**Product**
A floor-mounted four-axis palletizing arm that tends presses and stacks cartons.

**Who needs it**
- Small press shops and packers who lift 15 kg by hand all shift.
- We build 300 a year and sell through dealers, who install and repair them with hand tools.

**Handling**
- Payload 15 kg at 1538 mm from the base axis.
- At 1200 mm from that axis, the tool face works from 200 to 1000 mm above the floor.
- Cartons stay level throughout, also when power fails. The arm then holds its load.
- Base turns through 300°, tool ±180°.
- A 90° base turn, fully loaded at full reach, takes 1.2 s at most.
- Repeatability ±0.2 mm.

**Site**
- Highest point in any working pose: 1700 mm.
- Pedestal with its plugs within 400 x 560 mm.
- 0 to 45 °C, carton dust and oil mist. No grease on cartons.
- 220 V supply, 3 kW rated draw, separate cabinet.
- ISO 10218-1 applies.

**Must fit**
- Four M16 floor anchors on a 270 mm square.
- Our grippers: spigot for a 25 H7 recess, six M6 on an 80 mm circle, one 6 mm dowel on that circle.
- At the wrist: 24 V at 1 A, six signals, 6 bar air in a 6 mm hose.

**Delivery and service**
- 220 kg at most with its lifting points, for fork tines of 100 x 40 mm.
- Starts without homing after four weeks switched off.
- An axis driven into its end stop at peak torque damages no main part. Stop parts are renewed on the standing robot.

**Cost**
- Arm without cabinet: €7,000 factory cost.

**Design reasoning**

**What the load asks of the shoulder**

The worst static case is 15 kg at full reach. I put 175 mm between the base axis and the shoulder, and 113 mm between the wrist pivot and the tool axis, so the two arms must span 1250 mm. Two 625 mm arms would do that only when dead straight, where the elbow loses control of reach; opened to 140° they span 1175 mm. Arms of 680 and 650 mm give 1250 mm at 140°.

The shoulder stands 450 mm up. Every millimetre more would come off the headroom.

**Keeping cartons level without a fifth motor**

A driven wrist-pitch axis would keep cartons level, but it adds a motor, brake, reducer and drive, and the cost aim rules it out. Two passive parallelograms do the job with two rods and a rocker on the elbow axis, and they stay level with the power off.

The rear one's short side runs 280 mm back and 140 mm up, the front one's 122 mm forward and 175 mm up. The price is range: the forearm works only from 15° above to 90° below level, and its stops lie over 30° short of the front linkage's dead centres.

Both rods are bowed. With the forearm at 90° down, a straight front rod would cut 18 mm into the elbow's buffer; a 44 mm bow clears it by 26 mm. The rear rod's 24 mm bow takes it past a lug on the upper arm's head, which a straight rod would clear by only 2 mm at 40° back.

**Where the elbow motor goes**

A crank and rod could drive the forearm from the shoulder. That takes 14.5 kg of motor and reducer off the elbow and saves 14.5 × 0.64 × 9.81 = 91 N m at the shoulder. It also needs another rod, a crank and more bearings. By the estimates below, the shoulder can just carry the 91 N m, so the drive sits at the elbow.

**Four drives**

All motors are bought AC servos with brakes and absolute encoders, and all reducers are cycloidal units with their own main bearings. Link masses here are estimates. Output torque is motor torque × ratio × 0.8, or the reducer's rating if that is less.

- **J1, base.** Inertia at full reach is about 88 kg m². Turning 90° in 1.2 s needs 4.4 rad/s², or 385 N m. The reducer is rated at 490 N m; the 7.7 N m motor could give 635.
- **J2, shoulder.** The linkage makes wrist and payload act at the pivot, 1.25 m out. So 23 kg × 1.25 m, 18 × 0.74, 35 × 0.30 and 11 × 0.64 make 60 kg m, about 590 N m. The drive gives 620 N m rated and 1860 peak. That is tight for standing at full reach.
- **J3, elbow.** The load is about 170 N m, against 412 rated and 1029 peak.
- **J4, tool.** A 15 kg carton of 600 x 400 mm has 0.65 kg m². The available 54 N m brings it to 330°/s in under 0.1 s.

The brakes hold 16 × 101 = 1616 N m at J2 and 10 × 105 = 1050 N m at J3.

**Nine cables through a turning base**

With a solid J1 reducer, the cables would have to wrap outside the 232 mm column, and 330° of turn means 670 mm of moving slack. I use a hollow reducer with a 45 mm steel tube through it. An acetal liner leaves a 35 mm bore, which nine cables and the air hose fill by about 36%. The motor then stands 62.5 mm off the axis and drives through a 24:76 gear pair.

Two clamps hold the bundle where it leaves the tube, so the twist stays below them. Conduit takes the leads up the arm, with a free loop over the elbow motor for the forearm's tilt. The tool's 24 V, signals and air end on the forearm's front cover.

**Iron near the base, aluminium beyond the elbow**

At 300 a year, sand castings pay for their patterns and give hollow, closed shapes; die-casting tools would not pay, and solid stock would mostly become chips. Base, turntable, upper arm, rod post and rocker are ductile iron. Forearm, wrist housing and rods are A356, since iron would weigh 2.6 times as much where it loads the shoulder most.

The castings need draft, 3 mm of stock on milled faces, and windows for the cores, closed by laser-cut covers but for one in the upper arm's head. At J2 and J3 the reducer's seat and the motor's pilot are cut in one clamping, so gear and reducer share an axis. That leaves the back wall open, and a turned seal carrier closes it.

**Pivots that carry an offset rod**

Rods and rocker lie side by side, so every pivot sees a tilting moment. Each has a preloaded pair of tapered roller bearings: 30203 on the rod pins, 32005 on the two hub journals. Pins and journals are tempered 42CrMo4.

**A cheap pin that bends first**

J1, J2 and J3 run against 22 mm steel pins under polyurethane sleeves. J3's peak torque at 103 mm gives 10 kN, which the rocker's lugs apply 74 mm above the root of the pin's neck: 740 N m over 1045 mm³ is about 710 MPa. J2 gives 1860 / 0.102 = 18.2 kN at 40 mm, about 700 MPa. Both are close to yield on purpose.

The elbow's pin also stops the linkage at two lugs on the rocker. The rear rod then holds up to 1029 / 0.124 = 8.3 kN. The root of the lower lug may see a local 330 MPa, just past the 320 MPa at which the other castings' iron yields, and a thicker root would crowd the upper arm and the front rod. So the rocker is cast in EN-GJS-700-2, which yields at 420 MPa.

Each pin unscrews from the front by a key in its tip; the elbow's comes out through a window in the rocker.

One fixed pin behind the column can't narrow the base's turn, and ISO 10218-1 wants provision for adjustable stops on this axis. Four more blind seats therefore stand round the column, 64° and 110° to either side of straight ahead and inside the sweep of the fork brackets. A spare J1 pin with its sleeve, screwed into one of them, stops the base on that side at 50° or 96° instead of 166°.

**Building and servicing it**

1. Screw the J1 reducer, with its cable tube, into the turntable, and the turntable to the base from below. Anchor the base.
2. Add the J1 motor and the rod post, then the J2 seal carrier, reducer and motor.
3. Fit the upper arm, the pre-built forearm and the pre-built wrist.
4. Pin one end of each rod, push the rocker onto its journal, then swing up and pin the rods one by one.
5. Fit stops, harness and connector plate, fill with grease and zero the axes with gauge pins.
6. Bolt on the two fork brackets.

**Check against the brief**

- Payload and reach: 1538 mm is met, as 175 + 1250 + 113. The 15 kg isn't shown: only 5% of J2's rated torque is left, on estimated masses. Weigh the links before release; past 620 N m, J2 needs a larger motor. Long holds at full stretch need a temperature test.
- Working height at 1200 mm: met. The forearm stands 56° down at 200 mm and 3° up at 1000 mm.
- Level cartons, load held without power: met.
- Turning: met, 330° at the base and ±360° at the tool.
- 90° turn: met by calculation, 1.06 s at J1's rated torque. Harder ramps cost reducer life.
- Repeatability: to be tested.
- Headroom: met, about 1515 mm with the upper arm upright and the forearm 15° up.
- Pedestal: met, 342 x 502 mm over the connector hoods.
- Temperature, dust and grease: to be tested. Lip seals and O-rings close the reducers.
- Supply: 220 V met. The 3 kW draw is to be tested, as the motors' ratings add up to 7 kW. Work out the draw over a full cycle first; if it is higher, the axes' ramps must be staggered.
- ISO 10218-1: to be assessed with the cabinet. For the adjustable stops that the standard wants on J1, the base has four more seats.
- Anchors and gripper pattern: met, 18 mm holes for M16 on a 270 mm square; a 25 H7 recess, six M6 and a 6 mm dowel hole on an 80 mm circle.
- Wrist services: met, 24 V at 1.5 A, six signals and 6 bar air.
- Mass: not yet certain. The specification says 186 kg; the link estimates add up to 199 kg with brackets and anchors, so plan lifts for 199. That is only 9.5% under the 220 kg limit, so the castings have to be weighed.
- Fork tines: met, the loops are 130 x 50 mm inside.
- Restart: met by calculation. Four encoders draw 0.24 mA, so a 2.4 Ah cell lasts about 10,000 h.
- End stops: renewal on the standing robot is met. Damage is still open: the root of the rocker's lower lug may see a local 330 MPa, and its iron yields at 420, so 420 / 330 leaves 27%. But the elbow pin's boss on the forearm is A356 and takes 10 kN × 79 mm = 790 N m. Its pressure round the pin must be worked out, and a steel bush added if it yields. The blow must still be tested before release.
- Hand tools: motors and stop pins come off with hex keys; the J2 and J3 reducers also need 24 and 36 mm sockets for the pivot nuts. Bearing cups and seal carriers are pressed in, so a change with hand pullers has to be tried.
- Cost: not costed. Passive levelling, sand castings and bought drives serve it, but the parts list must be priced against the €7,000 before release.

One more weak spot: with the forearm on its upper stop, the conduit's loop closes to a radius of about 78 mm, little more than three diameters. It needs a life test.

design.py (build123d, millimetres) builds the pieces and their assembly, and ends with product, the parts list, where each made piece names the folder of its shop programs. Its other words: bodies: what moves as one, the first standing still; joins: how the copies of a body hold; joints: a tree, each at 0 in the pose drawn; stops: copies that meet at the end of a range; loops: pins that close a linkage; couples: gears, screws, belts and cables; cables: drawn only; order: each copy with the way it comes from, and how far; show: about six seconds of the product at work; stands: false if it is held, hung or bolted down; mounted: what a wall, door or bench holds; yearly: how many are made in a year; spec: the ratings, loads, sizes and flows of such a product; drives: what moves each axis; tools: tool points with their payload; unit: two parts of one bought reducer or screw. Part 1 of 4:

FILE: design.py
"""Four-axis palletizing arm, 15 kg at 1538 mm, levelled by two passive parallelograms."""

import functools
import math
from bisect import bisect
from dataclasses import dataclass, replace
from itertools import accumulate

from build123d import *


# Every link is drawn from the side: X along it, Y across it, and Z "out" from the plane of J1 toward the rods.

# ---------------------------------------------------------------- axes
J2_AT = (175, 450)
UPPER_ARM, FOREARM = 680, 650
J4_AHEAD, J4_DROP = 113, 113
REAR_HORN, FRONT_HORN = (-280, 140), (122, 175)  # short sides of the two parallelograms
SLEW, LEAN, DIP = 6, 26.3, 7
J1_RANGE, J2_BACK, J2_FORWARD, J3_SHUT, J3_OPEN, J4_RANGE = 165, 40, 85, 15, 145, 360  # J3: between the arms; 140 gives the rated reach
TILT_UP, TILT_DOWN, TILT_PAST = 15, 90, 2  # the forearm's range about level; its stops lie that far beyond

# ---------------------------------------------------------------- levels out from the plane of J1
HOUSING, OUTPUT = 44, 85  # faces that carry the reducers' cases; the reducers' outputs
PLATE_OUT = 66  # rod post and wrist plate
EYE, EYE_GAP = 34, 2
ROD_IN = 95
ROD_OUT = ROD_IN + EYE
ROCKER_IN = ROD_OUT + EYE_GAP
ROCKER_OUT = ROCKER_IN + EYE

# ---------------------------------------------------------------- shop standards
DRAFT, STOCK = 1.5, 3  # of the castings
LEAD, FIT = 0.5, 0.04  # lead-in chamfer; clearance of a pilot, off the shaft
RAMP, RAMP_ANGLE = 1.2, 30  # lead-in of a seat that an O-ring enters: its width, and its angle to the axis
PITCH = {3: 0.5, 4: 0.7, 5: 0.8, 6: 1, 8: 1.25, 10: 1.5, 12: 1.75, 16: 2}
CLEARANCE = {3: 3.4, 4: 4.5, 5: 5.5, 6: 6.6, 8: 9, 10: 11, 16: 18}
HEAD = {3: 5.5, 4: 7, 5: 8.5, 6: 10, 8: 13, 10: 16}  # ISO 4762
SINK = {3: 6.5, 4: 8, 5: 10, 6: 11, 8: 14, 10: 18}
EDGE_BREAK = 0.4  # on the open edges of the castings' milled faces; it is cut, but not drawn
DRILL_POINT, IN_JIG = 118, 0.5  # the drill press reams that close to the drill's point
SIDES = {"+X": (1, 0, 0), "-X": (-1, 0, 0), "+Y": (0, 1, 0), "-Y": (0, -1, 0), "+Z": (0, 0, 1), "-Z": (0, 0, -1)}


def polar(radius, angle, centre=(0, 0)):
    return (centre[0] + radius * math.cos(math.radians(angle)), centre[1] + radius * math.sin(math.radians(angle)))


def ring(radius, count, first=0, centre=(0, 0)):
    return tuple(polar(radius, first + k * 360 / count, centre) for k in range(count))


def groups(radius, count, step, middles):
    """Groups of holes on one circle, count in each."""
    return tuple(polar(radius, m + (k - (count - 1) / 2) * step) for m in middles for k in range(count))


def grid(x, y, centre=(0, 0)):
    return tuple((centre[0] + i * x / 2, centre[1] + j * y / 2) for i, j in ((1, 1), (-1, 1), (-1, -1), (1, -1)))


def shifted(points, by):
    return tuple((x + by[0], y + by[1]) for x, y in points)


def plus(a, b):
    return (a[0] + b[0], a[1] + b[1])


@dataclass(frozen=True)
class Holes:
    """Like holes, cut from one side of a piece. kind: drill, tap, ream, sink (counterbore), seat (bored to a fit) or recess.
    level: the coordinate of their mouths; at: their other two coordinates; over: metal above the mouth that goes too; ramp: an O-ring enters."""

    kind: str
    side: str
    level: float
    at: tuple
    d: float
    depth: float
    over: float = 0
    fine: float = 0
    ramp: bool = False
    spare: float = 1.5  # drilled beyond a reamer

    @property
    def pitch(self):
        return self.fine or PITCH[self.d]

    @property
    def pilot(self):
        """Diameter and depth of the drilled hole."""
        if self.kind == "tap":
            return round(self.d - self.pitch + 0.01, 1), self.depth + 2.5 * self.pitch
        return (self.d - (0.2 if self.d < 13 else 0.25), self.depth + self.spare) if self.kind == "ream" else (self.d, self.depth)

    def points(self, down=0):
        way, axis = Vector(SIDES[self.side]), "XYZ".index(self.side[1])
        return [Vector(*p[:axis], self.level, *p[axis:]) - way * down for p in self.at]

    def places(self, down=0):
        """A place in each hole, that far down, with Z pointing out of it."""
        return [Location(Plane(p, z_dir=SIDES[self.side])) for p in self.points(down)]

    def seats(self):
        return self.places(self.depth)

    def threads(self):
        return [{"male": False, "d": self.d, "pitch": self.pitch, "from": tuple(a), "to": tuple(b)} for a, b in zip(self.points(), self.points(self.depth))]


def bolt_holes(side, level, at, size, through, sunk, over=0):
    """Counterbores and clearance holes for cap screws."""
    return Holes("sink", side, level, at, SINK[size], sunk, over), Holes("drill", side, level, at, CLEARANCE[size], through + 1)


def turned(*profile):
    """A solid of revolution about Z through (radius, z)."""
    with BuildPart() as part:
        with BuildSketch(Plane.XZ):
            Polygon(*profile, align=None)
        revolve(axis=Axis.Z)
    return part.part


def tube(bore, d, z0, z1, edge=0):
    inner = [(bore / 2, z1), (bore / 2, z0)]
    return turned(*inner, (d / 2 - edge, z0), (d / 2, z0 + edge), (d / 2, z1 - edge), (d / 2 - edge, z1)) if edge else turned(*inner, (d / 2, z0), (d / 2, z1))


def cut(*sets):
    """Cuts sets of holes into the piece that is being built."""
    for h in sets:
        r, top = h.d / 2, h.over + 0.1
        wide, long = (RAMP, RAMP / math.tan(math.radians(RAMP_ANGLE))) if h.ramp else (LEAD, LEAD)
        wall = [(r + wide, top), (r + wide, 0), (r, -long)] if h.kind in ("seat", "ream") else [(r, top)]
        wall.append((r, -h.depth))
        if h.kind in ("drill", "tap", "ream"):
            core, deep = h.pilot[0] / 2, h.pilot[1]
            wall += [(core, -h.depth), (core, -deep)] * (h.kind != "drill") + [(0, -deep - core / math.tan(math.radians(DRILL_POINT / 2)))]
        else:
            wall.append((0, -h.depth))
        tool = turned((0, top), *wall)
        add([place * tool for place in h.places()], mode=Mode.SUBTRACT)


def outline(*corners):
    """A face through corners (x, y, radius), anticlockwise."""
    with BuildSketch() as sketch:
        Polygon(*[c[:2] for c in corners], align=None)
        for x, y, *r in corners:
            if r:
                fillet(sketch.vertices().sort_by_distance((x, y, 0))[0], r[0])
    return sketch.face()


def disc(radius, at=(0, 0)):
    return Face(Wire.make_circle(radius, Plane((*at, 0))))


def panel(x0, x1, y0, y1, r):
    return outline((x0, y0, r), (x1, y0, r), (x1, y1, r), (x0, y1, r))


def drafted(face, parting, low, high, edges=(0, 0), angle=DRAFT):
    """The face, lying in the parting, drawn down to low and up to high with draft; edges: the radii round its two ends."""
    with BuildPart() as part:
        for height, way, edge in ((parting - low, -1, edges[0]), (high - parting, 1, edges[1])):
            if height > 0:
                half = Solid.extrude_taper(face, (0, 0, height), angle)
                half = half.fillet(edge, half.faces().sort_by(Axis.Z)[-1].edges()) if edge else half
                add(Pos(0, 0, parting) * (half if way > 0 else half.mirror(Plane.XY)))
    return part.part


def boss(at, radius, parting, low, high):
    """A round boss with draft on both sides of the parting."""
    lean = math.tan(math.radians(DRAFT))
    return Pos(*at) * turned((0, low), *[(radius - abs(z - parting) * lean, z) for z in sorted({low, parting, high})], (0, high))


def lobe(at, radius, root, parting, low, high):
    """A drafted ear with a round end, from root out to a place."""
    ear = drafted(panel(root, math.hypot(*at) + radius, -radius, radius, radius - 1), parting, low, high)
    return Rot(0, 0, math.degrees(math.atan2(at[1], at[0]))) * ear


def hexagon(flats, z0, z1):
    with BuildPart() as part:
        with BuildSketch(Plane.XY.offset(z0)):
            RegularPolygon(flats / 2, 6, major_radius=False)
        extrude(amount=z1 - z0)
    return part.part


def blend(shapes, radius, above=-math.inf):
    """Joins shapes to the piece that is being built, with a fillet in the seam. above: a parting, in which edges stay sharp."""
    add(shapes)
    fillet(edges(Select.NEW).filter_by(lambda e: e.bounding_box().max.Z > above + 0.1), radius)


def round_off(radius, end=-1):
    """Rounds the edges of the top face, or with end = 0 of the bottom one."""
    fillet(faces().sort_by(Axis.Z)[end].edges(), radius)


# ---------------------------------------------------------------- sculpted bodies
def section(x, y0, y1, z0, z1, n, mid, slope):
    """The outline across X at x: y0 to y1 wide at height mid, z0 to z1 high. n: 2 an ellipse, 6 nearly square. Both halves lean in from mid by slope."""
    y, half, edges = (y0 + y1) / 2, (y1 - y0) / 2, []
    for high in (z1 - mid, z0 - mid):
        lean = min(slope * abs(high), 0.6 * half)
        turns = [k * math.pi / 400 for k in range(401)]
        rise = [abs(math.sin(t)) ** (2 / n) if 0 < k < 400 else 0 for k, t in enumerate(turns)]
        fine = [Vector(x, y + (half - lean * r) * math.copysign(abs(math.cos(t)) ** (2 / n), math.cos(t)), mid + high * r) for t, r in zip(turns, rise)]
        run = [0, *accumulate((b - a).length for a, b in zip(fine, fine[1:]))]
        spots = [(bisect(run, s := run[-1] * k / 12) - 1, s) for k in range(1, 12)]
        points = [fine[0], *(fine[i] + (fine[i + 1] - fine[i]) * ((s - run[i]) / (run[i + 1] - run[i])) for i, s in spots), fine[-1]]
        ways = [Vector(0, -lean, way * high).normalized() * (run[-1] / 12) for way in (1, -1)]
        edges.append(Edge.make_spline(points, ways, parameters=list(range(13)), scale=False))
    return Wire(edges)


def even(rows, count):
    """Rows at even steps, on curves that pass through the given ones and never overshoot them."""
    steps = [math.hypot(b[0] - a[0], max(abs(v - u) for u, v in zip(a[1:5], b[1:5]))) for a, b in zip(rows, rows[1:])]
    rates = [[(v - u) / h for u, v in zip(a, b)] for a, b, h in zip(rows, rows[1:], steps)]
    slopes = [rates[0], *([2 * p * q / (p + q) if p * q > 0 else 0 for p, q in zip(a, b)] for a, b in zip(rates, rates[1:])), rates[-1]]
    out = []
    for i in range(count):
        s, k = i * sum(steps) / (count - 1), 0
        while k < len(steps) - 1 and s > steps[k]:
            s, k = s - steps[k], k + 1
        t, h = s / steps[k], steps[k]
        out.append([(1 + 2 * t) * (1 - t) ** 2 * a + t * (1 - t) ** 2 * h * p + t * t * (3 - 2 * t) * b + t * t * (t - 1) * h * q for a, b, p, q in zip(rows[k], rows[k + 1], slopes[k], slopes[k + 1])])
    return out


def body(rows, mid, count, at=Plane.XY):
    """A smooth solid along X through rows (x, y0, y1, z0, z1, n), parted at the height mid."""
    return Solid.make_loft([at * section(*r, mid, math.tan(math.radians(DRAFT))) for r in even(rows, count)])


# ---------------------------------------------------------------- bought drives
@dataclass(frozen=True)
class Motor:
    """AC servo motor with brake and absolute encoder. Z runs from the flange's face to the rear."""

    name: str
    frame: float
    flange: float
    pilot: float
    circle: float
    screw: int
    shaft: float
    shaft_length: float
    key: float
    key_length: float
    end_screw: int
    length: float
    square: float  # length of the square body; behind it the housing is round
    cap: float
    cap_d: float
    power_plug: float
    grams: tuple  # housing, stator, bearing, brake, encoder, rotor

    @property
    def bolts(self):
        return ring(self.circle / 2, 4, 45)

    @property
    def key_span(self):
        return 4 - self.shaft_length, 4 - self.shaft_length + self.key_length

    @property
    def sockets(self):
        """Where the power and the encoder socket stand, on the +Y side."""
        return (0, self.frame / 2, self.square - 0.3 * self.frame), (0, self.cap_d / 2 - 0.5, self.length - self.cap / 2)

    @property
    def shaft_thread(self):
        return Holes("tap", "-Z", -self.shaft_length, ((0, 0),), self.end_screw, 2.7 * self.end_screw)


LARGE = Motor("AC servo motor 130 frame, 220 V 2.4 kW 7.7 N m 3000 rpm, 24 V 16 N m brake, thermal protector, 23-bit absolute encoder", 130, 13, 110, 145, 8, 22, 45, 6, 25, 6, 232, 164, 38, 72, 23, (3000, 3900, 110, 1500, 60, 2300))
MIDDLE = Motor("AC servo motor 110 frame, 220 V 1.8 kW 5.7 N m 3000 rpm, 24 V 10 N m brake, thermal protector, 23-bit absolute encoder", 110, 11, 95, 130, 8, 19, 45, 6, 25, 5, 250, 214, 36, 88, 23, (2000, 3100, 70, 900, 60, 2000))
SMALL = Motor("AC servo motor 60 frame, 220 V 0.4 kW 1.27 N m 3000 rpm, 24 V 1.3 N m brake, thermal protector, 23-bit absolute encoder", 60, 7, 50, 70, 5, 14, 25, 5, 14, 4, 133, 107, 26, 48, 12, (600, 300, 25, 115, 30, 360))
MOTOR_PILOT, SOCKET_HEIGHT, ENCODER_PLUG = 4, 10, 12


@dataclass(frozen=True)
class Reducer:
    """Two-stage cycloidal reducer with its own main bearings. Z runs from the output's face to the motor."""

    name: str
    ratio: float
    d: float
    spigot: float
    output: float
    flange: tuple
    end: float
    bearing: float
    bore: float
    cranks: float
    pinion: float
    case_screw: int
    case_bolts: tuple
    sunk: float
    output_screw: int
    output_bolts: tuple
    dowel: tuple
    face_ring: float  # bore of the O-ring in the output's face, inside all screws
    grams: tuple  # case, main bearing, carrier, disc, crankshaft, input gear
    port: tuple = ()  # a grease way through the output, where its middle can't serve
    # The output's threads lie outside the face's O-ring, so they are blind toward the grease and the crankshafts' seats
    floor: float = 3  # of the output's plate, behind its threads
    crank_seat: float = 5  # how far the crankshafts enter that plate

    @property
    def gears(self):
        return self.end + 4, self.end + 13

    @property
    def front(self):
        return 2 * self.bearing + 2

    @property
    def output_threads(self):
        return Holes("tap", "-Z", 0, self.output_bolts, self.output_screw, self.front - self.floor)


THIRDS = (0, 120, 240)
J1 = Reducer("hollow cycloidal reducer RV-50C, 32.54:1, 490 N m", 32.54, 222, 182, 160, (24, 46), 55, 10, 48, 54, 55, 8, ring(102, 12, 15), 9, 10, groups(60, 3, 22, THIRDS), (-60, 0), 52, (4500, 235, 4900, 950, 280, 600), ((14, 66),))
J2 = Reducer("cycloidal reducer RV-80N, 101:1, 784 N m", 101, 189, 160, 144, (21, 41), 60, 10, 30, 40, 19, 8, ring(87.5, 16, 11.25), 0, 8, groups(56, 4, 18, THIRDS) + groups(39, 3, 26, THIRDS), (-56, 0), 40, (2800, 200, 3400, 850, 290, 225))
J3 = Reducer("cycloidal reducer RV-42N, 105:1, 412 N m", 105, 159, 133, 118, (21, 41), 54, 9, 24, 32, 16, 6, ring(73, 16, 11.25), 7, 8, groups(46, 5, 20, THIRDS), (-30, 0), 26, (1950, 145, 2250, 520, 190, 165), ((-46, 0),))
J4 = Reducer("cycloidal reducer RV-6E, 53.5:1, 58 N m", 53.5, 122, 103, 86, (22, 34), 42, 7.5, 16, 24, 12, 5, ring(56.5, 12, 15), 0, 6, groups(28, 3, 35, (90, 270)), (-28, 0), 30, (780, 85, 900, 170, 85, 55), floor=4, crank_seat=2)
CASE_BACK, OUTPUT_PILOT, DOWEL, CORD = 5, 3, 6, 2  # the case stands back from the output; the output's pilot; its dowel; O-ring cord
# The pilot centres each output, and a diamond pin clocks it: with its lands square to the radius, it takes up 0.08 either way along that.
# It is pressed home into the bare link, on an anvil, and slides into the reducer, whose bearings so take no press
DOWEL_SHANK, DOWEL_HEAD, DOWEL_LAND, DOWEL_PLAY = 9, 7, 1, 0.03
DOWEL_TIGHT = 0.02  # s6 in H7: always tight, so that the pin can't turn
MODULE, PINION_TEETH, WHEEL_TEETH, BACKLASH = 1.25, 24, 76, 0.08  # first stage of J1
J1_MOTOR_ANGLE = 103
J1_MOTOR_AT = polar(MODULE * (PINION_TEETH + WHEEL_TEETH) / 2, J1_MOTOR_ANGLE)
SEAL = 7  # width of the lip seals
SEAT_TIGHT, SHAFT_SLIP = 0.02, 0.02  # outer rings are pressed into N7 seats; the pivots' inner rings slide on and are clamped
MIDDLE_POINT = ((0, 0),)
GROOVE_DEEP, GROOVE_WIDE = 0.75 * CORD, 1.4 * CORD  # squeezes an O-ring by a quarter
CLAMP_SCREW = 4
FINE, RELIEF = 1.5, 2.5  # pitch of the threads on pins and journals; the groove in which they run out
# Each reducer has a plug on either side of its cycloid stage, so that new grease drives out the old
GREASE_WAY, PORT_RING, WEEP = 6, 8, 4  # bore of the O-ring round a way; drain between a lying motor and its seal
# Each axis is zeroed by two reamed holes: a gauge pin passes both, and at J4 a gauge with two pins
ZERO_PIN, J4_ZERO_PIN = 6, 4


def groove(bore):
    return bore / 2, bore / 2 + GROOVE_WIDE


def port_ring_seat(side, level, at):
    return Holes("sink", side, level, at, PORT_RING + 2 * CORD, GROOVE_DEEP)


# ---------------------------------------------------------------- stops
# A thick polyurethane sleeve is glued over a headless pin, so that no steel lies in the striker's way. The pin bears the
# drive's peak torque; in a crash it bends before its boss breaks. It slides into a reamed guide and screws into the thread
# under that, by a key in its tip, at 80 N m: so it is renewed from the front, with nothing else taken off.
STOP_SHANK, STOP_FOOT, STOP_COLLAR, STOP_SOCKET = (25, 28), (24, 46), (34, 3), (10, 8)  # each: across, and how far from the seat or the tip
STOP_NECK, STOP_SLEEVE, GLUE_GAP = 22, 40, 0.1
STOP_HIGH, J3_STOP_HIGH = 58, 90  # over the boss
STOP_BOSS, STOP_BOSS_LONG = 27, STOP_FOOT[1] + 1
STOPS_PAST = 1  # degrees beyond the range


def stop_face(at, level):
    return Holes("sink", "+Z", level + STOCK, (at,), STOP_SLEEVE + 4, STOCK)


def stop_holes(at, level):
    """The guide, and the thread under it."""
    guide = Holes("ream", "+Z", level, (at,), STOP_SHANK[0], STOP_SHANK[1] + 1, spare=1)
    return guide, Holes("tap", "+Z", level - guide.depth, (at,), STOP_FOOT[0], STOP_BOSS_LONG - guide.depth + 2 * FINE + 1, fine=FINE)


def stop_socket_hole(high):
    return Holes("drill", "+Z", high, MIDDLE_POINT, STOP_SOCKET[0], STOP_SOCKET[1] + 3)


def threaded_end(d, seat, end):
    """The outline (radius, z) from the end of a seat through the relief and over the thread."""
    way, core = math.copysign(1, end - seat), d / 2 - 1.1
    return [(core, seat), (core, seat + way * RELIEF), (d / 2, seat + way * RELIEF), (d / 2, end - way), (d / 2 - 1, end)]


def stop_pin_form(high, stock=0):
    shank, guide, low, neck, (collar, root) = (STOP_SHANK[0] - FIT) / 2 + stock, -STOP_SHANK[1], -STOP_FOOT[1], STOP_NECK / 2, STOP_COLLAR
    with BuildPart() as pin:
        with BuildSketch(Plane.XZ):
            Polygon((0, low), *threaded_end(STOP_FOOT[0], guide, low)[::-1], (STOP_FOOT[0] / 2, guide), (shank, guide + 1), (shank, 0), (collar / 2, 0), (collar / 2, root),
                    (neck + 1, root), (neck, root + 2), (neck, high - 1), (neck - 1, high), (0, high), align=None)
        revolve(axis=Axis.Z)
    return pin.part


def stop_pin_with_socket(high):
    with BuildPart() as pin:
        add(stop_pin_form(high))
        cut(stop_socket_hole(high))
        add(hexagon(STOP_SOCKET[0], high - STOP_SOCKET[1], high), mode=Mode.SUBTRACT)
    return pin.part


def make_stop_pin():
    return stop_pin_with_socket(STOP_HIGH)


def make_j3_stop_pin():
    return stop_pin_with_socket(J3_STOP_HIGH)


def stop_sleeve(high):
    bore, r, root = (STOP_NECK + GLUE_GAP) / 2, STOP_SLEEVE / 2, STOP_COLLAR[1]
    return turned((bore + 1, root), (r - 1, root), (r, root + 1), (r, high - 1), (r - 1, high), (bore, high), (bore, root + 2))


# ---------------------------------------------------------------- base
BASE, FOOT, BASE_CORNER, ANCHORS = 342, 20, 34, 270
COLUMN_FOOT, COLUMN_TOP, BASE_HIGH, BASE_WALL = 126, 116, 245, 12
DECK, J1_FACE = 205, 226
BOX_BACK, BOX_WIDE, BOX_HIGH, BOX_WALL, HATCH_WALL = -215, 200, 170, 10, 14
HATCH, HATCH_MID = (148, 104, 12), 91
REBATE, REBATE_DEEP, GASKET = (162, 120, 18), 2, 3  # the foam gasket is squeezed by a third; the plate lies on iron
EARTH_BOSS, EARTH_AT = (-172, -150, 18, 58), (26, 52)  # from, to, width and height; its screw
RIBS, RIB, RIB_HIGH, RIB_REACH, RIB_TOE = (26,), 14, 125, 182, 6
J1_STOP_AT, J1_STOP_SEAT = (-147, 0), 168  # outside the drum, so that it lifts out, and inside the sweep of the fork brackets
J1_STOP_RIB = (16, 136)  # across the box, under its roof: thickness and lower edge
# More seats for the same pin, to narrow the turn of J1. They stand on pillars that also serve as ribs, cored from below up to a level under the threads
J1_LIMIT_AT = tuple(polar(-J1_STOP_AT[0], side * angle) for angle in (64, 110) for side in (1, -1))
J1_LIMIT_PILLAR, J1_LIMIT_ROOT, J1_LIMIT_CORE = 30, 80, 96
CABLE_WAY, J1_INLET_HIGH, J1_ZERO_HIGH = 84, 215, 236
ANCHOR, ANCHOR_WASHER = 16, (17, 30, 3)

ANCHOR_SEATS = Holes("sink", "+Z", FOOT, grid(ANCHORS, ANCHORS), 34, 2, over=1)
ANCHOR_HOLES = Holes("drill", "-Z", 0, grid(ANCHORS, ANCHORS), CLEARANCE[ANCHOR], FOOT + 1)  # for the M16 bolts of the floor or the pallet
FLOOR_DOWELS = Holes("ream", "-Z", 0, ((156, 100), (156, -100)), 12, FOOT + 1)  # they bring the robot back to its place
JACK_THREADS = Holes("tap", "+Z", FOOT, grid(200, 312), 8, FOOT + STOCK + 3)  # for levelling screws
BASE_WELL = Holes("recess", "+Z", BASE_HIGH, MIDDLE_POINT, J1.spigot + 8, BASE_HIGH - J1_FACE - OUTPUT_PILOT)
BASE_PILOT = Holes("seat", "+Z", J1_FACE + OUTPUT_PILOT, MIDDLE_POINT, J1.output, OUTPUT_PILOT)
WELL_DRAINS = Holes("drill", "+Z", BASE_PILOT.level, ring(86, 4, 45), CLEARANCE[6], BASE_PILOT.level - DECK + 1)  # they are tooling holes too
BASE_BOLTS = Holes("drill", "+Z", J1_FACE, J1.output_bolts, CLEARANCE[10], J1_FACE - DECK + 1)
BASE_BOLT_SEATS = Holes("sink", "-Z", DECK, J1.output_bolts, SINK[10], 2)
BASE_DOWEL = Holes("ream", "+Z", J1_FACE, (J1.dowel,), DOWEL, DOWEL_SHANK)
J1_STOP_FACE, J1_STOP_HOLES = stop_face(J1_STOP_AT, J1_STOP_SEAT), stop_holes(J1_STOP_AT, J1_STOP_SEAT)
J1_LIMIT_SEATS = tuple(replace(h, at=J1_LIMIT_AT) for h in (J1_STOP_FACE, *J1_STOP_HOLES))
J1_INLET = Holes("tap", "+Y", COLUMN_TOP, ((J1.port[0][0], J1_INLET_HIGH),), 10, 12, over=2, fine=1)
J1_INLET_WAY = Holes("drill", "+Y", COLUMN_TOP, J1_INLET.at, GREASE_WAY + 2, COLUMN_TOP - J1.port[0][1] + 4)
J1_PORT, J1_PORT_SEAT = Holes("drill", "+Z", J1_FACE, J1.port, GREASE_WAY, J1_FACE - J1_INLET_HIGH), port_ring_seat("+Z", J1_FACE, J1.port)
BASE_ZERO = Holes("ream", "+X", COLUMN_TOP + 0.5, ((0, J1_ZERO_HIGH),), ZERO_PIN, 10, spare=IN_JIG)
EARTH_FACE = Holes("sink", "-X", EARTH_BOSS[0], (EARTH_AT,), 20, 3)
EARTH_THREAD = Holes("tap", "-X", EARTH_FACE.level + EARTH_FACE.depth, (EARTH_AT,), 6, 11)
HATCH_BOLTS = (*grid(172, 130), (86, 0), (-86, 0), (0, 65), (0, -65))
HATCH_THREADS = Holes("tap", "-X", BOX_BACK, shifted(HATCH_BOLTS, (0, HATCH_MID)), 5, 9)


def base_room():
    """What the core keeps free: the column, the connector box and the way up to the reducer."""
    slope = (COLUMN_FOOT - COLUMN_TOP) / BASE_HIGH
    inner = COLUMN_FOOT - BASE_WALL
    with BuildPart() as room:
        add(turned((0, -STOCK), (inner, -STOCK), (inner - slope * DECK, DECK), (0, DECK)))
        round_off(14)
        add([lobe(at, J1_LIMIT_PILLAR - BASE_WALL, J1_LIMIT_ROOT, -STOCK, -STOCK, J1_LIMIT_CORE) for at in J1_LIMIT_AT])
        add(drafted(panel(BOX_BACK + HATCH_WALL, -40, BOX_WALL - BOX_WIDE / 2, BOX_WIDE / 2 - BOX_WALL, 6), FOOT, FOOT, BOX_HIGH - BOX_WALL, (0, 4)))
        with BuildSketch(Plane.YZ.offset(BOX_BACK - STOCK)):
            with Locations((0, HATCH_MID)):
                RectangleRounded(*HATCH)
        extrude(amount=HATCH_WALL + STOCK + 10)
        x0, x1, wide, high = EARTH_BOSS
        add(drafted(panel(x0, x1, EARTH_AT[0] - wide / 2, EARTH_AT[0] + wide / 2, 3), FOOT, FOOT, high), mode=Mode.SUBTRACT)
        add(boss(J1_STOP_AT, STOP_BOSS, BOX_HIGH, J1_STOP_SEAT - STOP_BOSS_LONG, BOX_HIGH), mode=Mode.SUBTRACT)
        thick, low = J1_STOP_RIB
        add(Pos(*J1_STOP_AT) * drafted(panel(-thick / 2, thick / 2, -BOX_WIDE / 2, BOX_WIDE / 2, 3), BOX_HIGH, low, BOX_HIGH, (3, 0)), mode=Mode.SUBTRACT)
        well = BASE_WELL.d / 2 - STOCK
        add(turned((0, DECK), (CABLE_WAY / 2, DECK), (CABLE_WAY / 2, J1_FACE + 2 * STOCK), (well, J1_FACE + 2 * STOCK), (well, BASE_HIGH + STOCK), (0, BASE_HIGH + STOCK)))
    return room.part


def base_form(stock=0):
    """The outside of the casting, with stock on the faces that are milled."""
    slope = (COLUMN_FOOT - COLUMN_TOP) / BASE_HIGH
    rib = drafted(panel(60, RIB_REACH - RIB_TOE, -RIB / 2, RIB / 2, 3), FOOT - 4, FOOT - 4, RIB_HIGH - RIB_TOE, angle=1)
    rib = rib.split(Plane((RIB_REACH, 0, FOOT), z_dir=(RIB_HIGH - FOOT, 0, RIB_REACH - COLUMN_TOP - RIB_TOE)), Keep.BOTTOM)
    with BuildPart() as form:
        add(drafted(panel(-BASE / 2, BASE / 2, -BASE / 2, BASE / 2, BASE_CORNER), 0, -stock, FOOT, (0, 3)))
        blend(turned((0, 0), (COLUMN_FOOT, 0), (COLUMN_TOP - slope * stock, BASE_HIGH + stock), (0, BASE_HIGH + stock)), 8, above=0)
        blend([Rot(0, 0, way * angle) * rib for angle in RIBS for way in (1, -1)], 3)
        blend(drafted(panel(BOX_BACK - 30, 0, -BOX_WIDE / 2, BOX_WIDE / 2, 10), 0, -stock, BOX_HIGH, (0, 6)), 5, above=0)
        add([lobe(at, J1_LIMIT_PILLAR, J1_LIMIT_ROOT, FOOT - 4, FOOT - 4, BOX_HIGH) for at in J1_LIMIT_AT])
        split(bisect_by=Plane.YZ.offset(BOX_BACK - stock))
    return form.part


def make_base():
    with BuildPart() as base:
        add(base_form())
        add(base_room(), mode=Mode.SUBTRACT)
        cut(ANCHOR_SEATS, ANCHOR_HOLES, JACK_THREADS, WELL_DRAINS, BASE_WELL, BASE_PILOT, BASE_BOLTS, BASE_BOLT_SEATS, BASE_DOWEL, J1_STOP_FACE, *J1_STOP_HOLES)
        cut(FLOOR_DOWELS, J1_INLET, J1_INLET_WAY, J1_PORT, J1_PORT_SEAT, BASE_ZERO, *J1_LIMIT_SEATS)
        with BuildSketch(Plane.YZ.offset(BOX_BACK)):
            with Locations((0, HATCH_MID)):
                RectangleRounded(*REBATE)
        extrude(amount=REBATE_DEEP, mode=Mode.SUBTRACT)
        cut(HATCH_THREADS, EARTH_FACE, EARTH_THREAD)
    return base.part


# ---------------------------------------------------------------- turntable
WEB_IN, WEB_OUT = 20, 41  # the mould parts on the web's inner face
DRUM, DRUM_LOW, DRUM_HIGH = 125, 247, 315
SHOULDER, SHOULDER_BOX, J2_MOTOR_FACE, BACK_WALL = 105, 144, -48, 20
WEB = ((-104, 300), (116, 270), (153, 298, 10), (192, 360), (175, 450), (112, 533), (92, 549, 12), (-104, 402, 20))
WEB_WINDOW = ((-42, 322, 8), (62, 322, 8), (30, 390, 10), (6, 390, 14))
FRONT_WALL = ((112, 262), (155, 297, 10), (197, 366), (181, 373), (143, 308, 4), (106, 282))
REAR_WALL = ((92, 305), (106, 305), (132, 400), (118, 400))
SHOULDER_RIBS = ((((82, 531, 4), (116, 506), (122, 514), (88, 539, 4)), -44), (((64, 509, 4), (110, 484), (114, 493), (68, 518, 4)), -14))  # behind the web's top; how far each reaches
LUG_IN, LUG_OUT, LUG_LOW, LUG_THICK = 128, 158, 206, 31  # under the drum; it is milled to that thickness
J1_LUG = ((LUG_IN, LUG_LOW, 4), (LUG_OUT, LUG_LOW, 4), (LUG_OUT, 305), (118, 272), (118, 251), (LUG_IN, 251, 2))
FORK_PAD, FORK_PAD_WIDE, FORK_PAD_SPAN, FORK_BOLT_HIGH = 162, 148, (248, 293), 264
FORK_BOLTS = (-54, -18, 18, 54)
MOUNT_PAD, MOUNT_SEAT, MOUNT_NECK, MOUNT_PILOT, MOUNT_CIRCLE = 88, 330, 78, 44, 62
# The rear stop meets a pad on the upper arm's flank, the front one a lug on its inner face: their places along and across the arm
BACK_PAD, FORWARD_LUG = (102, 74), (108, -50)
J2_STOP_SEAT, J2_FRONT_SEAT = 56, WEB_IN - STOCK
ZERO_ON_ARM = (-72, 68)  # J2 is zeroed with the arm upright


def beside_arm(at, lean):
    """Where a place along and across the upper arm lies on the turntable, at that lean."""
    return polar(at[1], 180 + lean, polar(at[0], 90 + lean, J2_AT))


J2_STOP_AT = beside_arm(plus(BACK_PAD, (0, STOP_SLEEVE / 2)), J2_BACK + STOPS_PAST)
J2_FRONT_AT = beside_arm(plus(FORWARD_LUG, (0, -STOP_SLEEVE / 2)), -J2_FORWARD - STOPS_PAST)
POST_ROWS, POST_STEP, POST_SLANT = ((-42, 415), (-45, 378)), 30, 36
POST_BOLTS = tuple(polar(k * POST_STEP, POST_SLANT, row) for row in POST_ROWS for k in (-1, 0, 1))
POST_DOWELS = tuple(polar(k * POST_STEP, POST_SLANT, (-43.5, 396.5)) for k in (-1, 1))
POST_PAD = ((-86, 332, 6), (-2, 393, 6), (-2, 458, 6), (-86, 397, 6))
J1_FLANGE, J1_ROOF = J1_FACE + J1.flange[1], J1_FACE + 70
# The centre gear stands in the 6810 that comes fitted in the reducer's carrier. A 6811, pressed onto the gear first, floats in the turntable
WHEEL_LOW, WHEEL_WIDE, WHEEL_BEARING, LOWER_BEARING, WHEEL_FLOAT = J1_ROOF + 1, 12, (55, 72, 9), (50, 65, 7), 0.3
GEAR_ROOF = WHEEL_LOW + WHEEL_WIDE + 2
TUBE, TUBE_BORE, TUBE_SEAL = 45, 39, 60
SILL, SILL_OUT = 44, 58  # half width and reach of the pad that closes the tube's seal on the near side
J1_OUTLET_AT, OUTLET_BOSS_AT, OUTLET_BOSS, OUTLET_HIGH = (52, 62), (44, 53), 26, 324
J1_MOTOR_SPOT = (J1_MOTOR_AT[0], -J1_MOTOR_AT[1])
SLEEVE_CLAMP_AT, SLEEVE_CLAMP_SEAT = (-46, 142), 288
# Two clamps beside the tube's mouth make all leads fast to the turntable: one those of J1 and J2, one those that go on up the arm
BUNDLE_CLAMPS_AT, BUNDLE_PAD = ((73, -54), (-93, -10)), (88, -78)  # the corner of the front one's pad
REAR_BUNDLE_PAD, REAR_FLAT_END = (-103, -83, -28), 6  # from, to and reach; where its flat ends

DRUM_SKIRT = Holes("recess", "-Y", DRUM_LOW, MIDDLE_POINT, J1.d + 2, J1_FLANGE - DRUM_LOW, over=2)
DRUM_SEAT = Holes("seat", "-Y", J1_FLANGE, MIDDLE_POINT, J1.spigot, J1_ROOF - J1_FLANGE, ramp=True)
DRUM_THREADS = Holes("tap", "-Y", J1_FLANGE, J1.case_bolts, J1.case_screw, 15)
GEAR_ROOM = Holes("recess", "-Y", J1_ROOF, MIDDLE_POINT, 104, GEAR_ROOF - J1_ROOF)
WHEEL_BEARING_SEAT = Holes("seat", "-Y", GEAR_ROOF, MIDDLE_POINT, WHEEL_BEARING[1] + SHAFT_SLIP, WHEEL_BEARING[2] + WHEEL_FLOAT)
WHEEL_BEARING_RELIEF = Holes("recess", "-Y", GEAR_ROOF + WHEEL_BEARING_SEAT.depth, MIDDLE_POINT, 67, 0.5)  # frees the inner ring
TUBE_SEAL_SEAT = Holes("seat", "-Y", WHEEL_BEARING_RELIEF.level + WHEEL_BEARING_RELIEF.depth, MIDDLE_POINT, TUBE_SEAL, SEAL)
TUBE_WAY = Holes("recess", "-Y", TUBE_SEAL_SEAT.level + TUBE_SEAL_SEAT.depth, MIDDLE_POINT, TUBE + 2, 9)
MOUNT_FACE_END, LEDGE = J1_MOTOR_SPOT[1] + MOUNT_NECK / 2 + 2, DRUM + 3  # where the flats for the motor mount and the sleeve clamp end
MOUNT_BORE = Holes("seat", "-Y", J1_ROOF, (J1_MOTOR_SPOT,), MOUNT_PILOT, MOUNT_SEAT - J1_ROOF + 5)
MOUNT_THREADS = Holes("tap", "+Y", MOUNT_SEAT, ring(MOUNT_CIRCLE / 2, 4, 45 - J1_MOTOR_ANGLE, J1_MOTOR_SPOT), 6, 11)
OUTLET_ROOM = replace(GEAR_ROOM, at=(OUTLET_BOSS_AT,), d=42)  # grease leaves by the gear room's roof, above the teeth
J1_OUTLET = Holes("tap", "-Y", GEAR_ROOF, (J1_OUTLET_AT,), 10, OUTLET_HIGH - GEAR_ROOF + 2, fine=1)
J1_OUTLET_MOUTH = replace(J1_OUTLET, side="+Y", level=OUTLET_HIGH)
LUG_ZERO = Holes("ream", "+X", LUG_OUT, ((J1_ZERO_HIGH, 0),), ZERO_PIN, LUG_OUT - LUG_IN + 1)
SLEEVE_CLAMP_THREAD = Holes("tap", "+Y", SLEEVE_CLAMP_SEAT, (SLEEVE_CLAMP_AT,), CLAMP_SCREW, 8)
BUNDLE_CLAMP_THREADS = replace(SLEEVE_CLAMP_THREAD, level=MOUNT_SEAT, at=BUNDLE_CLAMPS_AT)
SHOULDER_SEAT = Holes("seat", "+Z", HOUSING, (J2_AT,), J2.spigot, J2.end - J2.flange[1] + 1, ramp=True)
SHOULDER_THREADS = Holes("tap", "+Z", HOUSING, shifted(J2.case_bolts, J2_AT), J2.case_screw, 17)
POST_THREADS = Holes("tap", "+Z", HOUSING, POST_BOLTS, 8, HOUSING - WEB_IN + 3)
POST_DOWEL_HOLES = Holes("ream", "+Z", HOUSING, POST_DOWELS, 8, 13)
J2_STOP_HOLES, J2_FRONT_HOLES, J2_FRONT_FACE = stop_holes(J2_STOP_AT, J2_STOP_SEAT), stop_holes(J2_FRONT_AT, J2_FRONT_SEAT), stop_face(J2_FRONT_AT, J2_FRONT_SEAT)
SHOULDER_ZERO = Holes("ream", "+Z", HOUSING, (beside_arm(ZERO_ON_ARM, 0),), ZERO_PIN, 12)
NEAR_FORK_THREADS = Holes("tap", "+Z", FORK_PAD, tuple((x, FORK_BOLT_HIGH) for x in FORK_BOLTS), 10, 20)
FAR_FORK_THREADS = replace(NEAR_FORK_THREADS, side="-Z", level=-FORK_PAD)
SHOULDER_PLUG = Holes("tap", "+Y", J2_AT[1] + 87, ((J2_AT[0], -2),), 10, 18, over=2, fine=1)


# A motor's pilot goes right through its back wall, so that it is cut from the reducer's side, in one clamping with the reducer's seat.
# A turned carrier, pressed in against a shoulder, then shuts the wall and holds the seal of the input gear
CARRIER_THICK, CARRIER_TIGHT, CARRIER_ROOM = 12, 0.08, 16


def motor_seat(motor, level, at, carrier):
    """Room over the seal carrier, its seat and the pilot; from outside, the pilot's lead-in and the motor's threads."""
    floor = level + BACK_WALL
    return (
        Holes("recess", "+Z", floor + CARRIER_ROOM, (at,), carrier + 4, CARRIER_ROOM),
        Holes("seat", "+Z", floor, (at,), carrier, CARRIER_THICK),
        Holes("seat", "+Z", floor - CARRIER_THICK, (at,), motor.pilot, BACK_WALL - CARRIER_THICK + 1),
        Holes("seat", "-Z", level, (at,), motor.pilot, MOTOR_PILOT),
        Holes("tap", "-Z", level, shifted(motor.bolts, at), motor.screw, 16),
    )


def seal_carrier(d, seal, hub):
    """Z runs from its shoulder toward the reducer."""
    r, seat, way = (d + CARRIER_TIGHT) / 2, seal / 2, (hub + 3) / 2
    with BuildPart() as carrier:
        with BuildSketch(Plane.XZ):
            Polygon((seat + LEAD, 0), (r - LEAD, 0), (r, 1.5), (r, CARRIER_THICK - LEAD), (r - LEAD, CARRIER_THICK), (way, CARRIER_THICK), (way, SEAL + 1), (seat, SEAL + 1), (seat, LEAD), align=None)
        revolve(axis=Axis.Z)
    return carrier.part


def make_j2_seal_carrier():
    return seal_carrier(J2_SEAL_CARRIER, J2_SEAL, J2_HUB)


def make_j3_seal_carrier():
    return seal_carrier(J3_SEAL_CARRIER, J3_SEAL, J3_HUB)


def weep_hole(motor, level, at, outside):
    """From below into the lowest corner of a motor's pilot"""
    return Holes("drill", "-Y", at[1] - outside, ((at[0], level + MOTOR_PILOT + 1),), WEEP, outside - motor.pilot / 2 + 2)


J2_HUB, J2_SEAL, J3_HUB, J3_SEAL, J4_HUB = 35, 47, 30, 42, 25  # hubs of the input gears, and their seals
J2_SEAL_CARRIER, J3_SEAL_CARRIER = 116, 100
J2_MOTOR_SEAT = motor_seat(LARGE, J2_MOTOR_FACE, J2_AT, J2_SEAL_CARRIER)
SHOULDER_WEEP = weep_hole(LARGE, J2_MOTOR_FACE, J2_AT, SHOULDER_BOX / 2)
UPRIGHT = Rot(-90, 0, 0)  # stands a turned shape on the Y of a side view


def drum_plan(radius, low, high):
    """An upright drum whose widest line lies in the parting."""
    corner = (radius + 1, WEB_IN)
    towards, spread = math.degrees(math.atan2(corner[1], corner[0])), math.degrees(math.acos(radius / math.hypot(*corner)))
    with BuildPart() as drum:
        with BuildSketch(Plane.XZ.offset(-high)):
            with BuildLine():
                near, far = polar(radius, towards + spread), polar(radius, towards - spread)
                ThreePointArc(near, (0, radius), (-near[0], near[1]))
                ThreePointArc(far, (0, -radius), (-far[0], far[1]))
                Polyline(near, corner, far)
                Polyline(*[(-x, z) for x, z in (near, corner, far)])
            make_face()
        extrude(amount=high - low, dir=(0, -1, 0))
    return drum.part


def gear_case_room(reducer, at, back, reach):
    """The cored room behind a reducer, from the back wall out to reach."""
    wide = reducer.spigot / 2 - STOCK
    return Pos(*at) * turned((0, back), (wide - 22, back), (wide - 16, back + 6), (wide, 8), (wide, reach), (0, reach))


def drum_room(low):
    """The cored room for the J1 reducer, down to low."""
    skirt, seat = DRUM_SKIRT.d / 2 - STOCK, J1.spigot / 2 - STOCK
    gear, tube_way, mount = (h.d / 2 - STOCK for h in (GEAR_ROOM, TUBE_WAY, MOUNT_BORE))
    room = turned((0, low), (skirt, low), (skirt, J1_FLANGE - STOCK), (seat, J1_FLANGE - STOCK), (seat, J1_ROOF - STOCK), (gear, J1_ROOF - STOCK), (gear, GEAR_ROOF - STOCK),
                  (tube_way, GEAR_ROOF - STOCK), (tube_way, MOUNT_SEAT - 2), (0, MOUNT_SEAT - 2))
    return UPRIGHT * room.fuse(Pos(*J1_MOTOR_AT) * tube(0, 2 * mount, J1_FLANGE, MOUNT_SEAT - 2))


def drum_half(low, high, edge):
    """The drum on one side of the parting, with its upper edge rounded."""
    with BuildPart() as half:
        add(drafted(panel(-140, 140, DRUM_LOW, DRUM_HIGH, 3), WEB_IN, low, high, angle=1))
        add(drum_plan(DRUM, DRUM_LOW - 5, DRUM_HIGH + 5), mode=Mode.INTERSECT)
        fillet(half.faces().sort_by(Axis.Y)[-1].edges().filter_by(lambda e: e.bounding_box().size.Z > 1), edge)
    return half.part

def turntable_form(stock=0):
    half = SHOULDER_BOX / 2
    with BuildPart() as web:
        add(drafted(outline(*WEB), WEB_IN, WEB_IN, WEB_OUT))
        add(drafted(outline(*WEB_WINDOW), WEB_OUT + 10, WEB_IN - 0.01, WEB_OUT + 10, angle=3), mode=Mode.SUBTRACT)
        round_off(3)
        blend(boss(J2_STOP_AT, STOP_BOSS, WEB_IN + 10, WEB_IN + 10, J2_STOP_SEAT + stock), 3)
        add(boss(J2_STOP_AT, STOP_BOSS, WEB_IN, J2_STOP_SEAT - STOP_BOSS_LONG, WEB_IN))
        add(drafted(outline(*POST_PAD), WEB_IN, WEB_IN, HOUSING + stock))
    with BuildPart() as shoulder:
        add(boss(J2_AT, SHOULDER, WEB_IN, 14, HOUSING + stock))
        round_off(3, end=0)
        blend(boss(J2_AT, 89, WEB_IN, J2_MOTOR_FACE + 24, WEB_IN), 5)
        blend(Pos(*J2_AT) * drafted(panel(-half, half, -half, half, 14), WEB_IN, J2_MOTOR_FACE - stock, WEB_IN), 4)
        add(Pos(*J2_AT) * lobe(plus(J2_FRONT_AT, (-J2_AT[0], -J2_AT[1])), STOP_BOSS, 30, WEB_IN, J2_FRONT_SEAT - STOP_BOSS_LONG, J2_FRONT_FACE.level))
    with BuildPart() as form:
        add([drum_half(WEB_IN, 140, 6), drum_half(-140, WEB_IN, 5)])
        add(drafted(panel(-FORK_PAD_WIDE / 2, FORK_PAD_WIDE / 2, *FORK_PAD_SPAN, 10), WEB_IN, -FORK_PAD - stock, FORK_PAD + stock, angle=1.1))
        fillet(form.edges(Select.NEW).filter_by(lambda e: e.bounding_box().max.Y > FORK_PAD_SPAN[0] + 8), 4)
        add(drafted(panel(J1_MOTOR_SPOT[0] - MOUNT_PAD / 2, MOUNT_PAD / 2, DRUM_HIGH - 14, MOUNT_SEAT + 4, 6), WEB_IN, J1_MOTOR_SPOT[1] - MOUNT_PAD / 2, WEB_IN, (3, 0), 1))
        add([drafted(panel(x0, x1, DRUM_HIGH - 14, MOUNT_SEAT + 4, 6), WEB_IN, far, WEB_IN, (3, 0), 1) for x0, x1, far in ((0, *BUNDLE_PAD), REAR_BUNDLE_PAD)])
        add(drafted(panel(-SILL, SILL, DRUM_HIGH - 14, MOUNT_SEAT + 4, 6), WEB_IN, WEB_IN, SILL_OUT, (0, 3), 1))
        x, out = OUTLET_BOSS_AT
        add(drafted(panel(x - OUTLET_BOSS, x + OUTLET_BOSS, DRUM_HIGH - 14, OUTLET_HIGH, 6), WEB_IN, WEB_IN, out + OUTLET_BOSS, (0, 4), 1))
        add([web.part, shoulder.part])
        add([drafted(outline(*wall), WEB_IN, J2_MOTOR_FACE + 28, WEB_IN) for wall in (FRONT_WALL, REAR_WALL)])
        add([drafted(outline(*rib), WEB_IN, far, WEB_IN, (2, 0)) for rib, far in SHOULDER_RIBS])
        add(drafted(outline(*J1_LUG), WEB_IN, -WEB_IN, WEB_IN))
    return form.part


def make_turntable():
    with BuildPart() as turntable:
        add(turntable_form())
        add([drum_room(DRUM_LOW - 2), gear_case_room(J2, J2_AT, J2_MOTOR_FACE + BACK_WALL, HOUSING + 1)], mode=Mode.SUBTRACT)
        cut(DRUM_SKIRT, DRUM_SEAT, DRUM_THREADS, GEAR_ROOM, WHEEL_BEARING_SEAT, WHEEL_BEARING_RELIEF, TUBE_SEAL_SEAT, TUBE_WAY, OUTLET_ROOM, J1_OUTLET)
        with Locations(*[((LUG_IN + LUG_OUT) / 2, DRUM_LOW - 1, side * (LUG_THICK + WEB_IN) / 2) for side in (1, -1)]):
            Box(LUG_OUT - LUG_IN + 2, DRUM_LOW - LUG_LOW, WEB_IN, align=(Align.CENTER, Align.MAX, Align.CENTER), mode=Mode.SUBTRACT)
        with Locations((BUNDLE_PAD[0] + 1, MOUNT_SEAT, MOUNT_FACE_END), (REAR_BUNDLE_PAD[1] + 1, MOUNT_SEAT, REAR_FLAT_END)):
            Box(2 * DRUM, 10, DRUM, align=(Align.MAX, Align.MIN, Align.MAX), mode=Mode.SUBTRACT)
        with Locations((0, SLEEVE_CLAMP_SEAT, LEDGE)):
            Box(FORK_PAD_WIDE + 2, 10, FORK_PAD, align=(Align.CENTER, Align.MIN, Align.MIN), mode=Mode.SUBTRACT)
        cut(MOUNT_BORE, MOUNT_THREADS, SLEEVE_CLAMP_THREAD, BUNDLE_CLAMP_THREADS, SHOULDER_PLUG)
        cut(SHOULDER_SEAT, SHOULDER_THREADS, POST_THREADS, POST_DOWEL_HOLES, *J2_STOP_HOLES, J2_FRONT_FACE, *J2_FRONT_HOLES, NEAR_FORK_THREADS)
        cut(*J2_MOTOR_SEAT, SHOULDER_WEEP, FAR_FORK_THREADS, LUG_ZERO, SHOULDER_ZERO)
    return turntable.part


# ---------------------------------------------------------------- J1 motor mount: Z up from its foot
MOUNT_HIGH, MOUNT_FLANGE, MOUNT_SPIGOT, MOUNT_RING = 46, 16, 5, 47
MOUNT_MOTOR_PILOT = Holes("seat", "+Z", MOUNT_HIGH, MIDDLE_POINT, LARGE.pilot, MOTOR_PILOT + 1)
MOUNT_SEAL_SEAT = Holes("seat", "+Z", MOUNT_HIGH - MOTOR_PILOT - 1, MIDDLE_POINT, J2_SEAL, 22)
PINION_BEARING = (J2_HUB, 42, 16)  # HK3516, sealed: its needles run on the pinion's hardened hub, close above the teeth
CUP_TIGHT = 0.04  # R6, for a drawn cup in light alloy
MOUNT_BEARING_SEAT = Holes("seat", "+Z", MOUNT_SEAL_SEAT.level - MOUNT_SEAL_SEAT.depth, MIDDLE_POINT, PINION_BEARING[1] - CUP_TIGHT, PINION_BEARING[2] + 0.5)
MOUNT_WAY = Holes("recess", "+Z", MOUNT_BEARING_SEAT.level - MOUNT_BEARING_SEAT.depth, MIDDLE_POINT, J2_HUB + 2, 9)
MOUNT_MOTOR_THREADS = Holes("tap", "+Z", MOUNT_HIGH, LARGE.bolts, LARGE.screw, MOUNT_FLANGE + 4)
MOUNT_SINKS, MOUNT_BOLTS = bolt_holes("+Z", MOUNT_SEAL_SEAT.level, ring(MOUNT_CIRCLE / 2, 4, 45 + J1_MOTOR_ANGLE), 6, MOUNT_SEAL_SEAT.level, 9)


def mount_form(stock=0):
    half, under = LARGE.frame / 2 + 1, MOUNT_HIGH - MOUNT_FLANGE
    with BuildPart() as form:
        add(drafted(panel(-half, half, -half, half, 14), MOUNT_HIGH, under, MOUNT_HIGH + stock))
        blend(boss((0, 0), MOUNT_NECK / 2, under + 1, -MOUNT_SPIGOT - stock if stock else 0, under + 1), 6)
    return form.part


def make_motor_mount():
    with BuildPart() as mount:
        add(mount_form())
        r = (MOUNT_PILOT - FIT) / 2
        add(turned((0, 0), (0, -MOUNT_SPIGOT), (r - LEAD, -MOUNT_SPIGOT), (r, LEAD - MOUNT_SPIGOT), (r, 0)))
        add(tube(MOUNT_RING, MOUNT_RING + 2 * GROOVE_WIDE, 0, GROOVE_DEEP), mode=Mode.SUBTRACT)
        cut(MOUNT_MOTOR_PILOT, MOUNT_SEAL_SEAT, MOUNT_BEARING_SEAT, MOUNT_WAY, MOUNT_MOTOR_THREADS, MOUNT_SINKS, MOUNT_BOLTS)
    return mount.part


# ---------------------------------------------------------------- pivots, inside
# Each pivot has a matched pair of tapered roller bearings, back to back, which take the moment of the offset rod, and the force of
# J3's peak torque against a stop. Their preload is ground in: a self-locking nut bears on the outer cone itself, at 40 N m on a pin
# and 60 on a journal. A rod pin slides into its link, and the same nut clamps it there; a key in its head holds it meanwhile.
@dataclass(frozen=True)
class Pair:
    """A pair of bearings, the length of its eye, and what goes with it."""

    long: float
    bearing: tuple  # bore, outside, width over the cones
    cups: float  # width over the cups
    ribs: float  # across the cones' backs
    lip: float  # bore behind the cups; a seal lies in it
    track: float  # that the seal runs on
    nut: tuple  # thread, across flats, height
    cap: tuple  # diameter, screw circle, thickness

    @property
    def top(self):
        """From the eye's inner face to the nut."""
        return CONE_BACK + self.bearing[2]

    @property
    def middle(self):
        """From the cap's face down to the middle of the pair."""
        return self.long - CONE_BACK - self.bearing[2] / 2

    @property
    def reach(self):
        """From the cap's face down to the cups."""
        return self.middle - self.cups / 2

    @property
    def hollow(self):
        return self.cap[2] - 2.5


PIVOT_SEAL, CONE_BACK, SEAT_SHORT, HUB = 4, 4.5, 1.5, 41  # a seat ends that far inside the outer cone, so that the nut bears on the cone
ROD_PAIR = Pair(EYE, (17, 40, 28.5), 24, 26, 37, 30, (16, 24, 8), (56, 47, 11))  # two 30203
HUB_PAIR = Pair(HUB, (25, 47, 33), 26, 35, 44, 32, (24, 36, 12), (66, 56, 13))  # two 32005
SPACER = EYE_GAP + CONE_BACK  # from a link, or a journal's flange, to the inner cone
PIN_HEAD, PIN_SOCKET, CENTRE_HOLE = (25, 4), (8, 6), 3  # the socket: across flats, depth
PIN_SOCKET_HOLE = Holes("drill", "-Z", -PIN_HEAD[1], MIDDLE_POINT, PIN_SOCKET[0], PIN_SOCKET[1] + 3)
JOURNAL_FLANGE, JOURNAL_BOLTS = (62, 14), ring(23, 6, 30)
CAP_NIP, CAP_GRIP = 0.1, 3.8  # under its rim, so that the spigot bears first; under its screws' heads


def bearing_eye(at, face, pair):
    """The seat for the cups, the lip behind them, the threads of the cap, and from the other side the seal's lead-in."""
    deep = pair.reach + pair.cups
    return (
        Holes("seat", "+Z", face, (at,), pair.bearing[1] - SEAT_TIGHT, deep),
        Holes("recess", "+Z", face - deep, (at,), pair.lip, pair.long - deep + 1),
        Holes("tap", "+Z", face, ring(pair.cap[1] / 2, 4, 45, at), 3, 8),
        Holes("seat", "-Z", face - pair.long, (at,), pair.lip, PIVOT_SEAL),
    )


def pin_hole(at, face):
    return Holes("ream", "-Z", face - EYE, (at,), ROD_PAIR.bearing[0], EYE + STOCK + 1)


def pin_head_room(at):
    return Holes("sink", "-Z", HOUSING, (at,), PIN_HEAD[0] + 2, PIN_BOSS - EYE - HOUSING)


PIN_BOSS = ROD_IN - EYE_GAP
PIN_NUT, JOURNAL_NUT = EYE + EYE_GAP + ROD_PAIR.top, JOURNAL_FLANGE[1] + EYE_GAP + HUB_PAIR.top
PIN_SEAT_END, JOURNAL_SEAT_END = PIN_NUT - SEAT_SHORT, JOURNAL_NUT - SEAT_SHORT
PIN_END, JOURNAL_END = PIN_NUT + ROD_PAIR.nut[2] + 1, JOURNAL_NUT + HUB_PAIR.nut[2] + 1


def rod_pin_form(stock=0):
    r, head, seat, end = (ROD_PAIR.bearing[0] - SHAFT_SLIP) / 2 + stock, PIN_HEAD[0] / 2, PIN_SEAT_END, PIN_END
    with BuildPart() as pin:
        with BuildSketch(Plane.XZ):
            Polygon((0, -PIN_HEAD[1]), (head - LEAD, -PIN_HEAD[1]), (head, LEAD - PIN_HEAD[1]), (head, 0), (r, 0), (r, seat - LEAD - stock), (r - LEAD - stock, seat),
                    *threaded_end(ROD_PAIR.nut[0], seat, end), (CENTRE_HOLE * math.tan(math.radians(30)), end), (0, end - CENTRE_HOLE), align=None)
        revolve(axis=Axis.Z)
    return pin.part


def make_rod_pin():
    with BuildPart() as pin:
        add(rod_pin_form())
        cut(PIN_SOCKET_HOLE)
        add(hexagon(PIN_SOCKET[0], -PIN_HEAD[1], PIN_SOCKET[1] - PIN_HEAD[1]), mode=Mode.SUBTRACT)
    return pin.part


JOURNAL_THREADS = Holes("tap", "-Z", 0, JOURNAL_BOLTS, 6, JOURNAL_FLANGE[1] + 2.5)


def journal_form(stock=0):
    """The seal runs on its shoulder."""
    flange, high = (JOURNAL_FLANGE[0] - FIT) / 2 + stock, JOURNAL_FLANGE[1]
    r, track, shoulder = (HUB_PAIR.bearing[0] - SHAFT_SLIP) / 2 + stock, HUB_PAIR.track / 2 + stock, high + SPACER
    seat, end = JOURNAL_SEAT_END, JOURNAL_END
    with BuildPart() as journal:
        with BuildSketch(Plane.XZ):
            Polygon((0, 0), (flange - LEAD, 0), (flange, LEAD), (flange, high - LEAD), (flange - LEAD, high), (track, high), (track, shoulder - LEAD - stock), (track - LEAD - stock, shoulder), (r, shoulder),
                    (r, seat - LEAD - stock), (r - LEAD - stock, seat), *threaded_end(HUB_PAIR.nut[0], seat, end), (0, end), align=None)
        revolve(axis=Axis.Z)
    return journal.part


def make_journal():
    with BuildPart() as journal:
        add(journal_form())
        cut(JOURNAL_THREADS)
    return journal.part


def make_rod_spacer():
    """The seal runs on its rim, and holds it until the pin comes; its step bears on the cone alone."""
    bore, rim, step = ROD_PAIR.bearing[0] / 2 + 0.05, ROD_PAIR.track / 2, ROD_PAIR.ribs / 2
    with BuildPart() as spacer:
        with BuildSketch(Plane.XZ):
            Polygon((bore + LEAD, 0), (rim, 0), (rim, SPACER - 1), (rim - LEAD, SPACER - LEAD), (step, SPACER - LEAD), (step, SPACER), (bore, SPACER), (bore, LEAD), align=None)
        revolve(axis=Axis.Z)
    return spacer.part


def cap_holes(pair):
    _, circle, thick = pair.cap
    return bolt_holes("+Z", thick, ring(circle / 2, 4, 45), 3, thick, thick - CAP_GRIP)


def pivot_cap(pair):
    """Its spigot holds the cups against the lip; the nut turns in its hollow."""
    r, thick, spigot, hollow, reach = pair.cap[0] / 2, pair.cap[2], (pair.bearing[1] - 2 * FIT) / 2, pair.lip / 2, pair.reach
    with BuildPart() as part:
        with BuildSketch(Plane.XZ):
            Polygon((0, pair.hollow), (hollow, pair.hollow), (hollow, -reach), (spigot - LEAD, -reach), (spigot, LEAD - reach), (spigot, CAP_NIP), (r, CAP_NIP), (r, thick - 0.8), (r - 0.8, thick), (0, thick), align=None)
        revolve(axis=Axis.Z)
        cut(*cap_holes(pair))
    return part.part


def make_rod_cap():
    return pivot_cap(ROD_PAIR)


def make_hub_cap():
    return pivot_cap(HUB_PAIR)


# ---------------------------------------------------------------- rod post
POST_PIVOT = plus(J2_AT, REAR_HORN)
POST = ((-72, 336, 6), (-4, 386, 8), (-2, 444, 40), (-12, 498, 40), (-86, 606, 14), (-136, 600, 14), (-126, 436, 24))
POST_BOSS, POST_RIB = 32, (-88, 470)
POST_SINKS, POST_HOLES = bolt_holes("+Z", PLATE_OUT, POST_BOLTS, 8, PLATE_OUT - HOUSING + STOCK, 9)
POST_DOWELS_REAMED = Holes("ream", "-Z", HOUSING, POST_DOWELS, 8, PLATE_OUT - HOUSING + 1)
POST_PIN_HOLE, POST_PIN_HEAD = pin_hole(POST_PIVOT, PIN_BOSS), pin_head_room(POST_PIVOT)
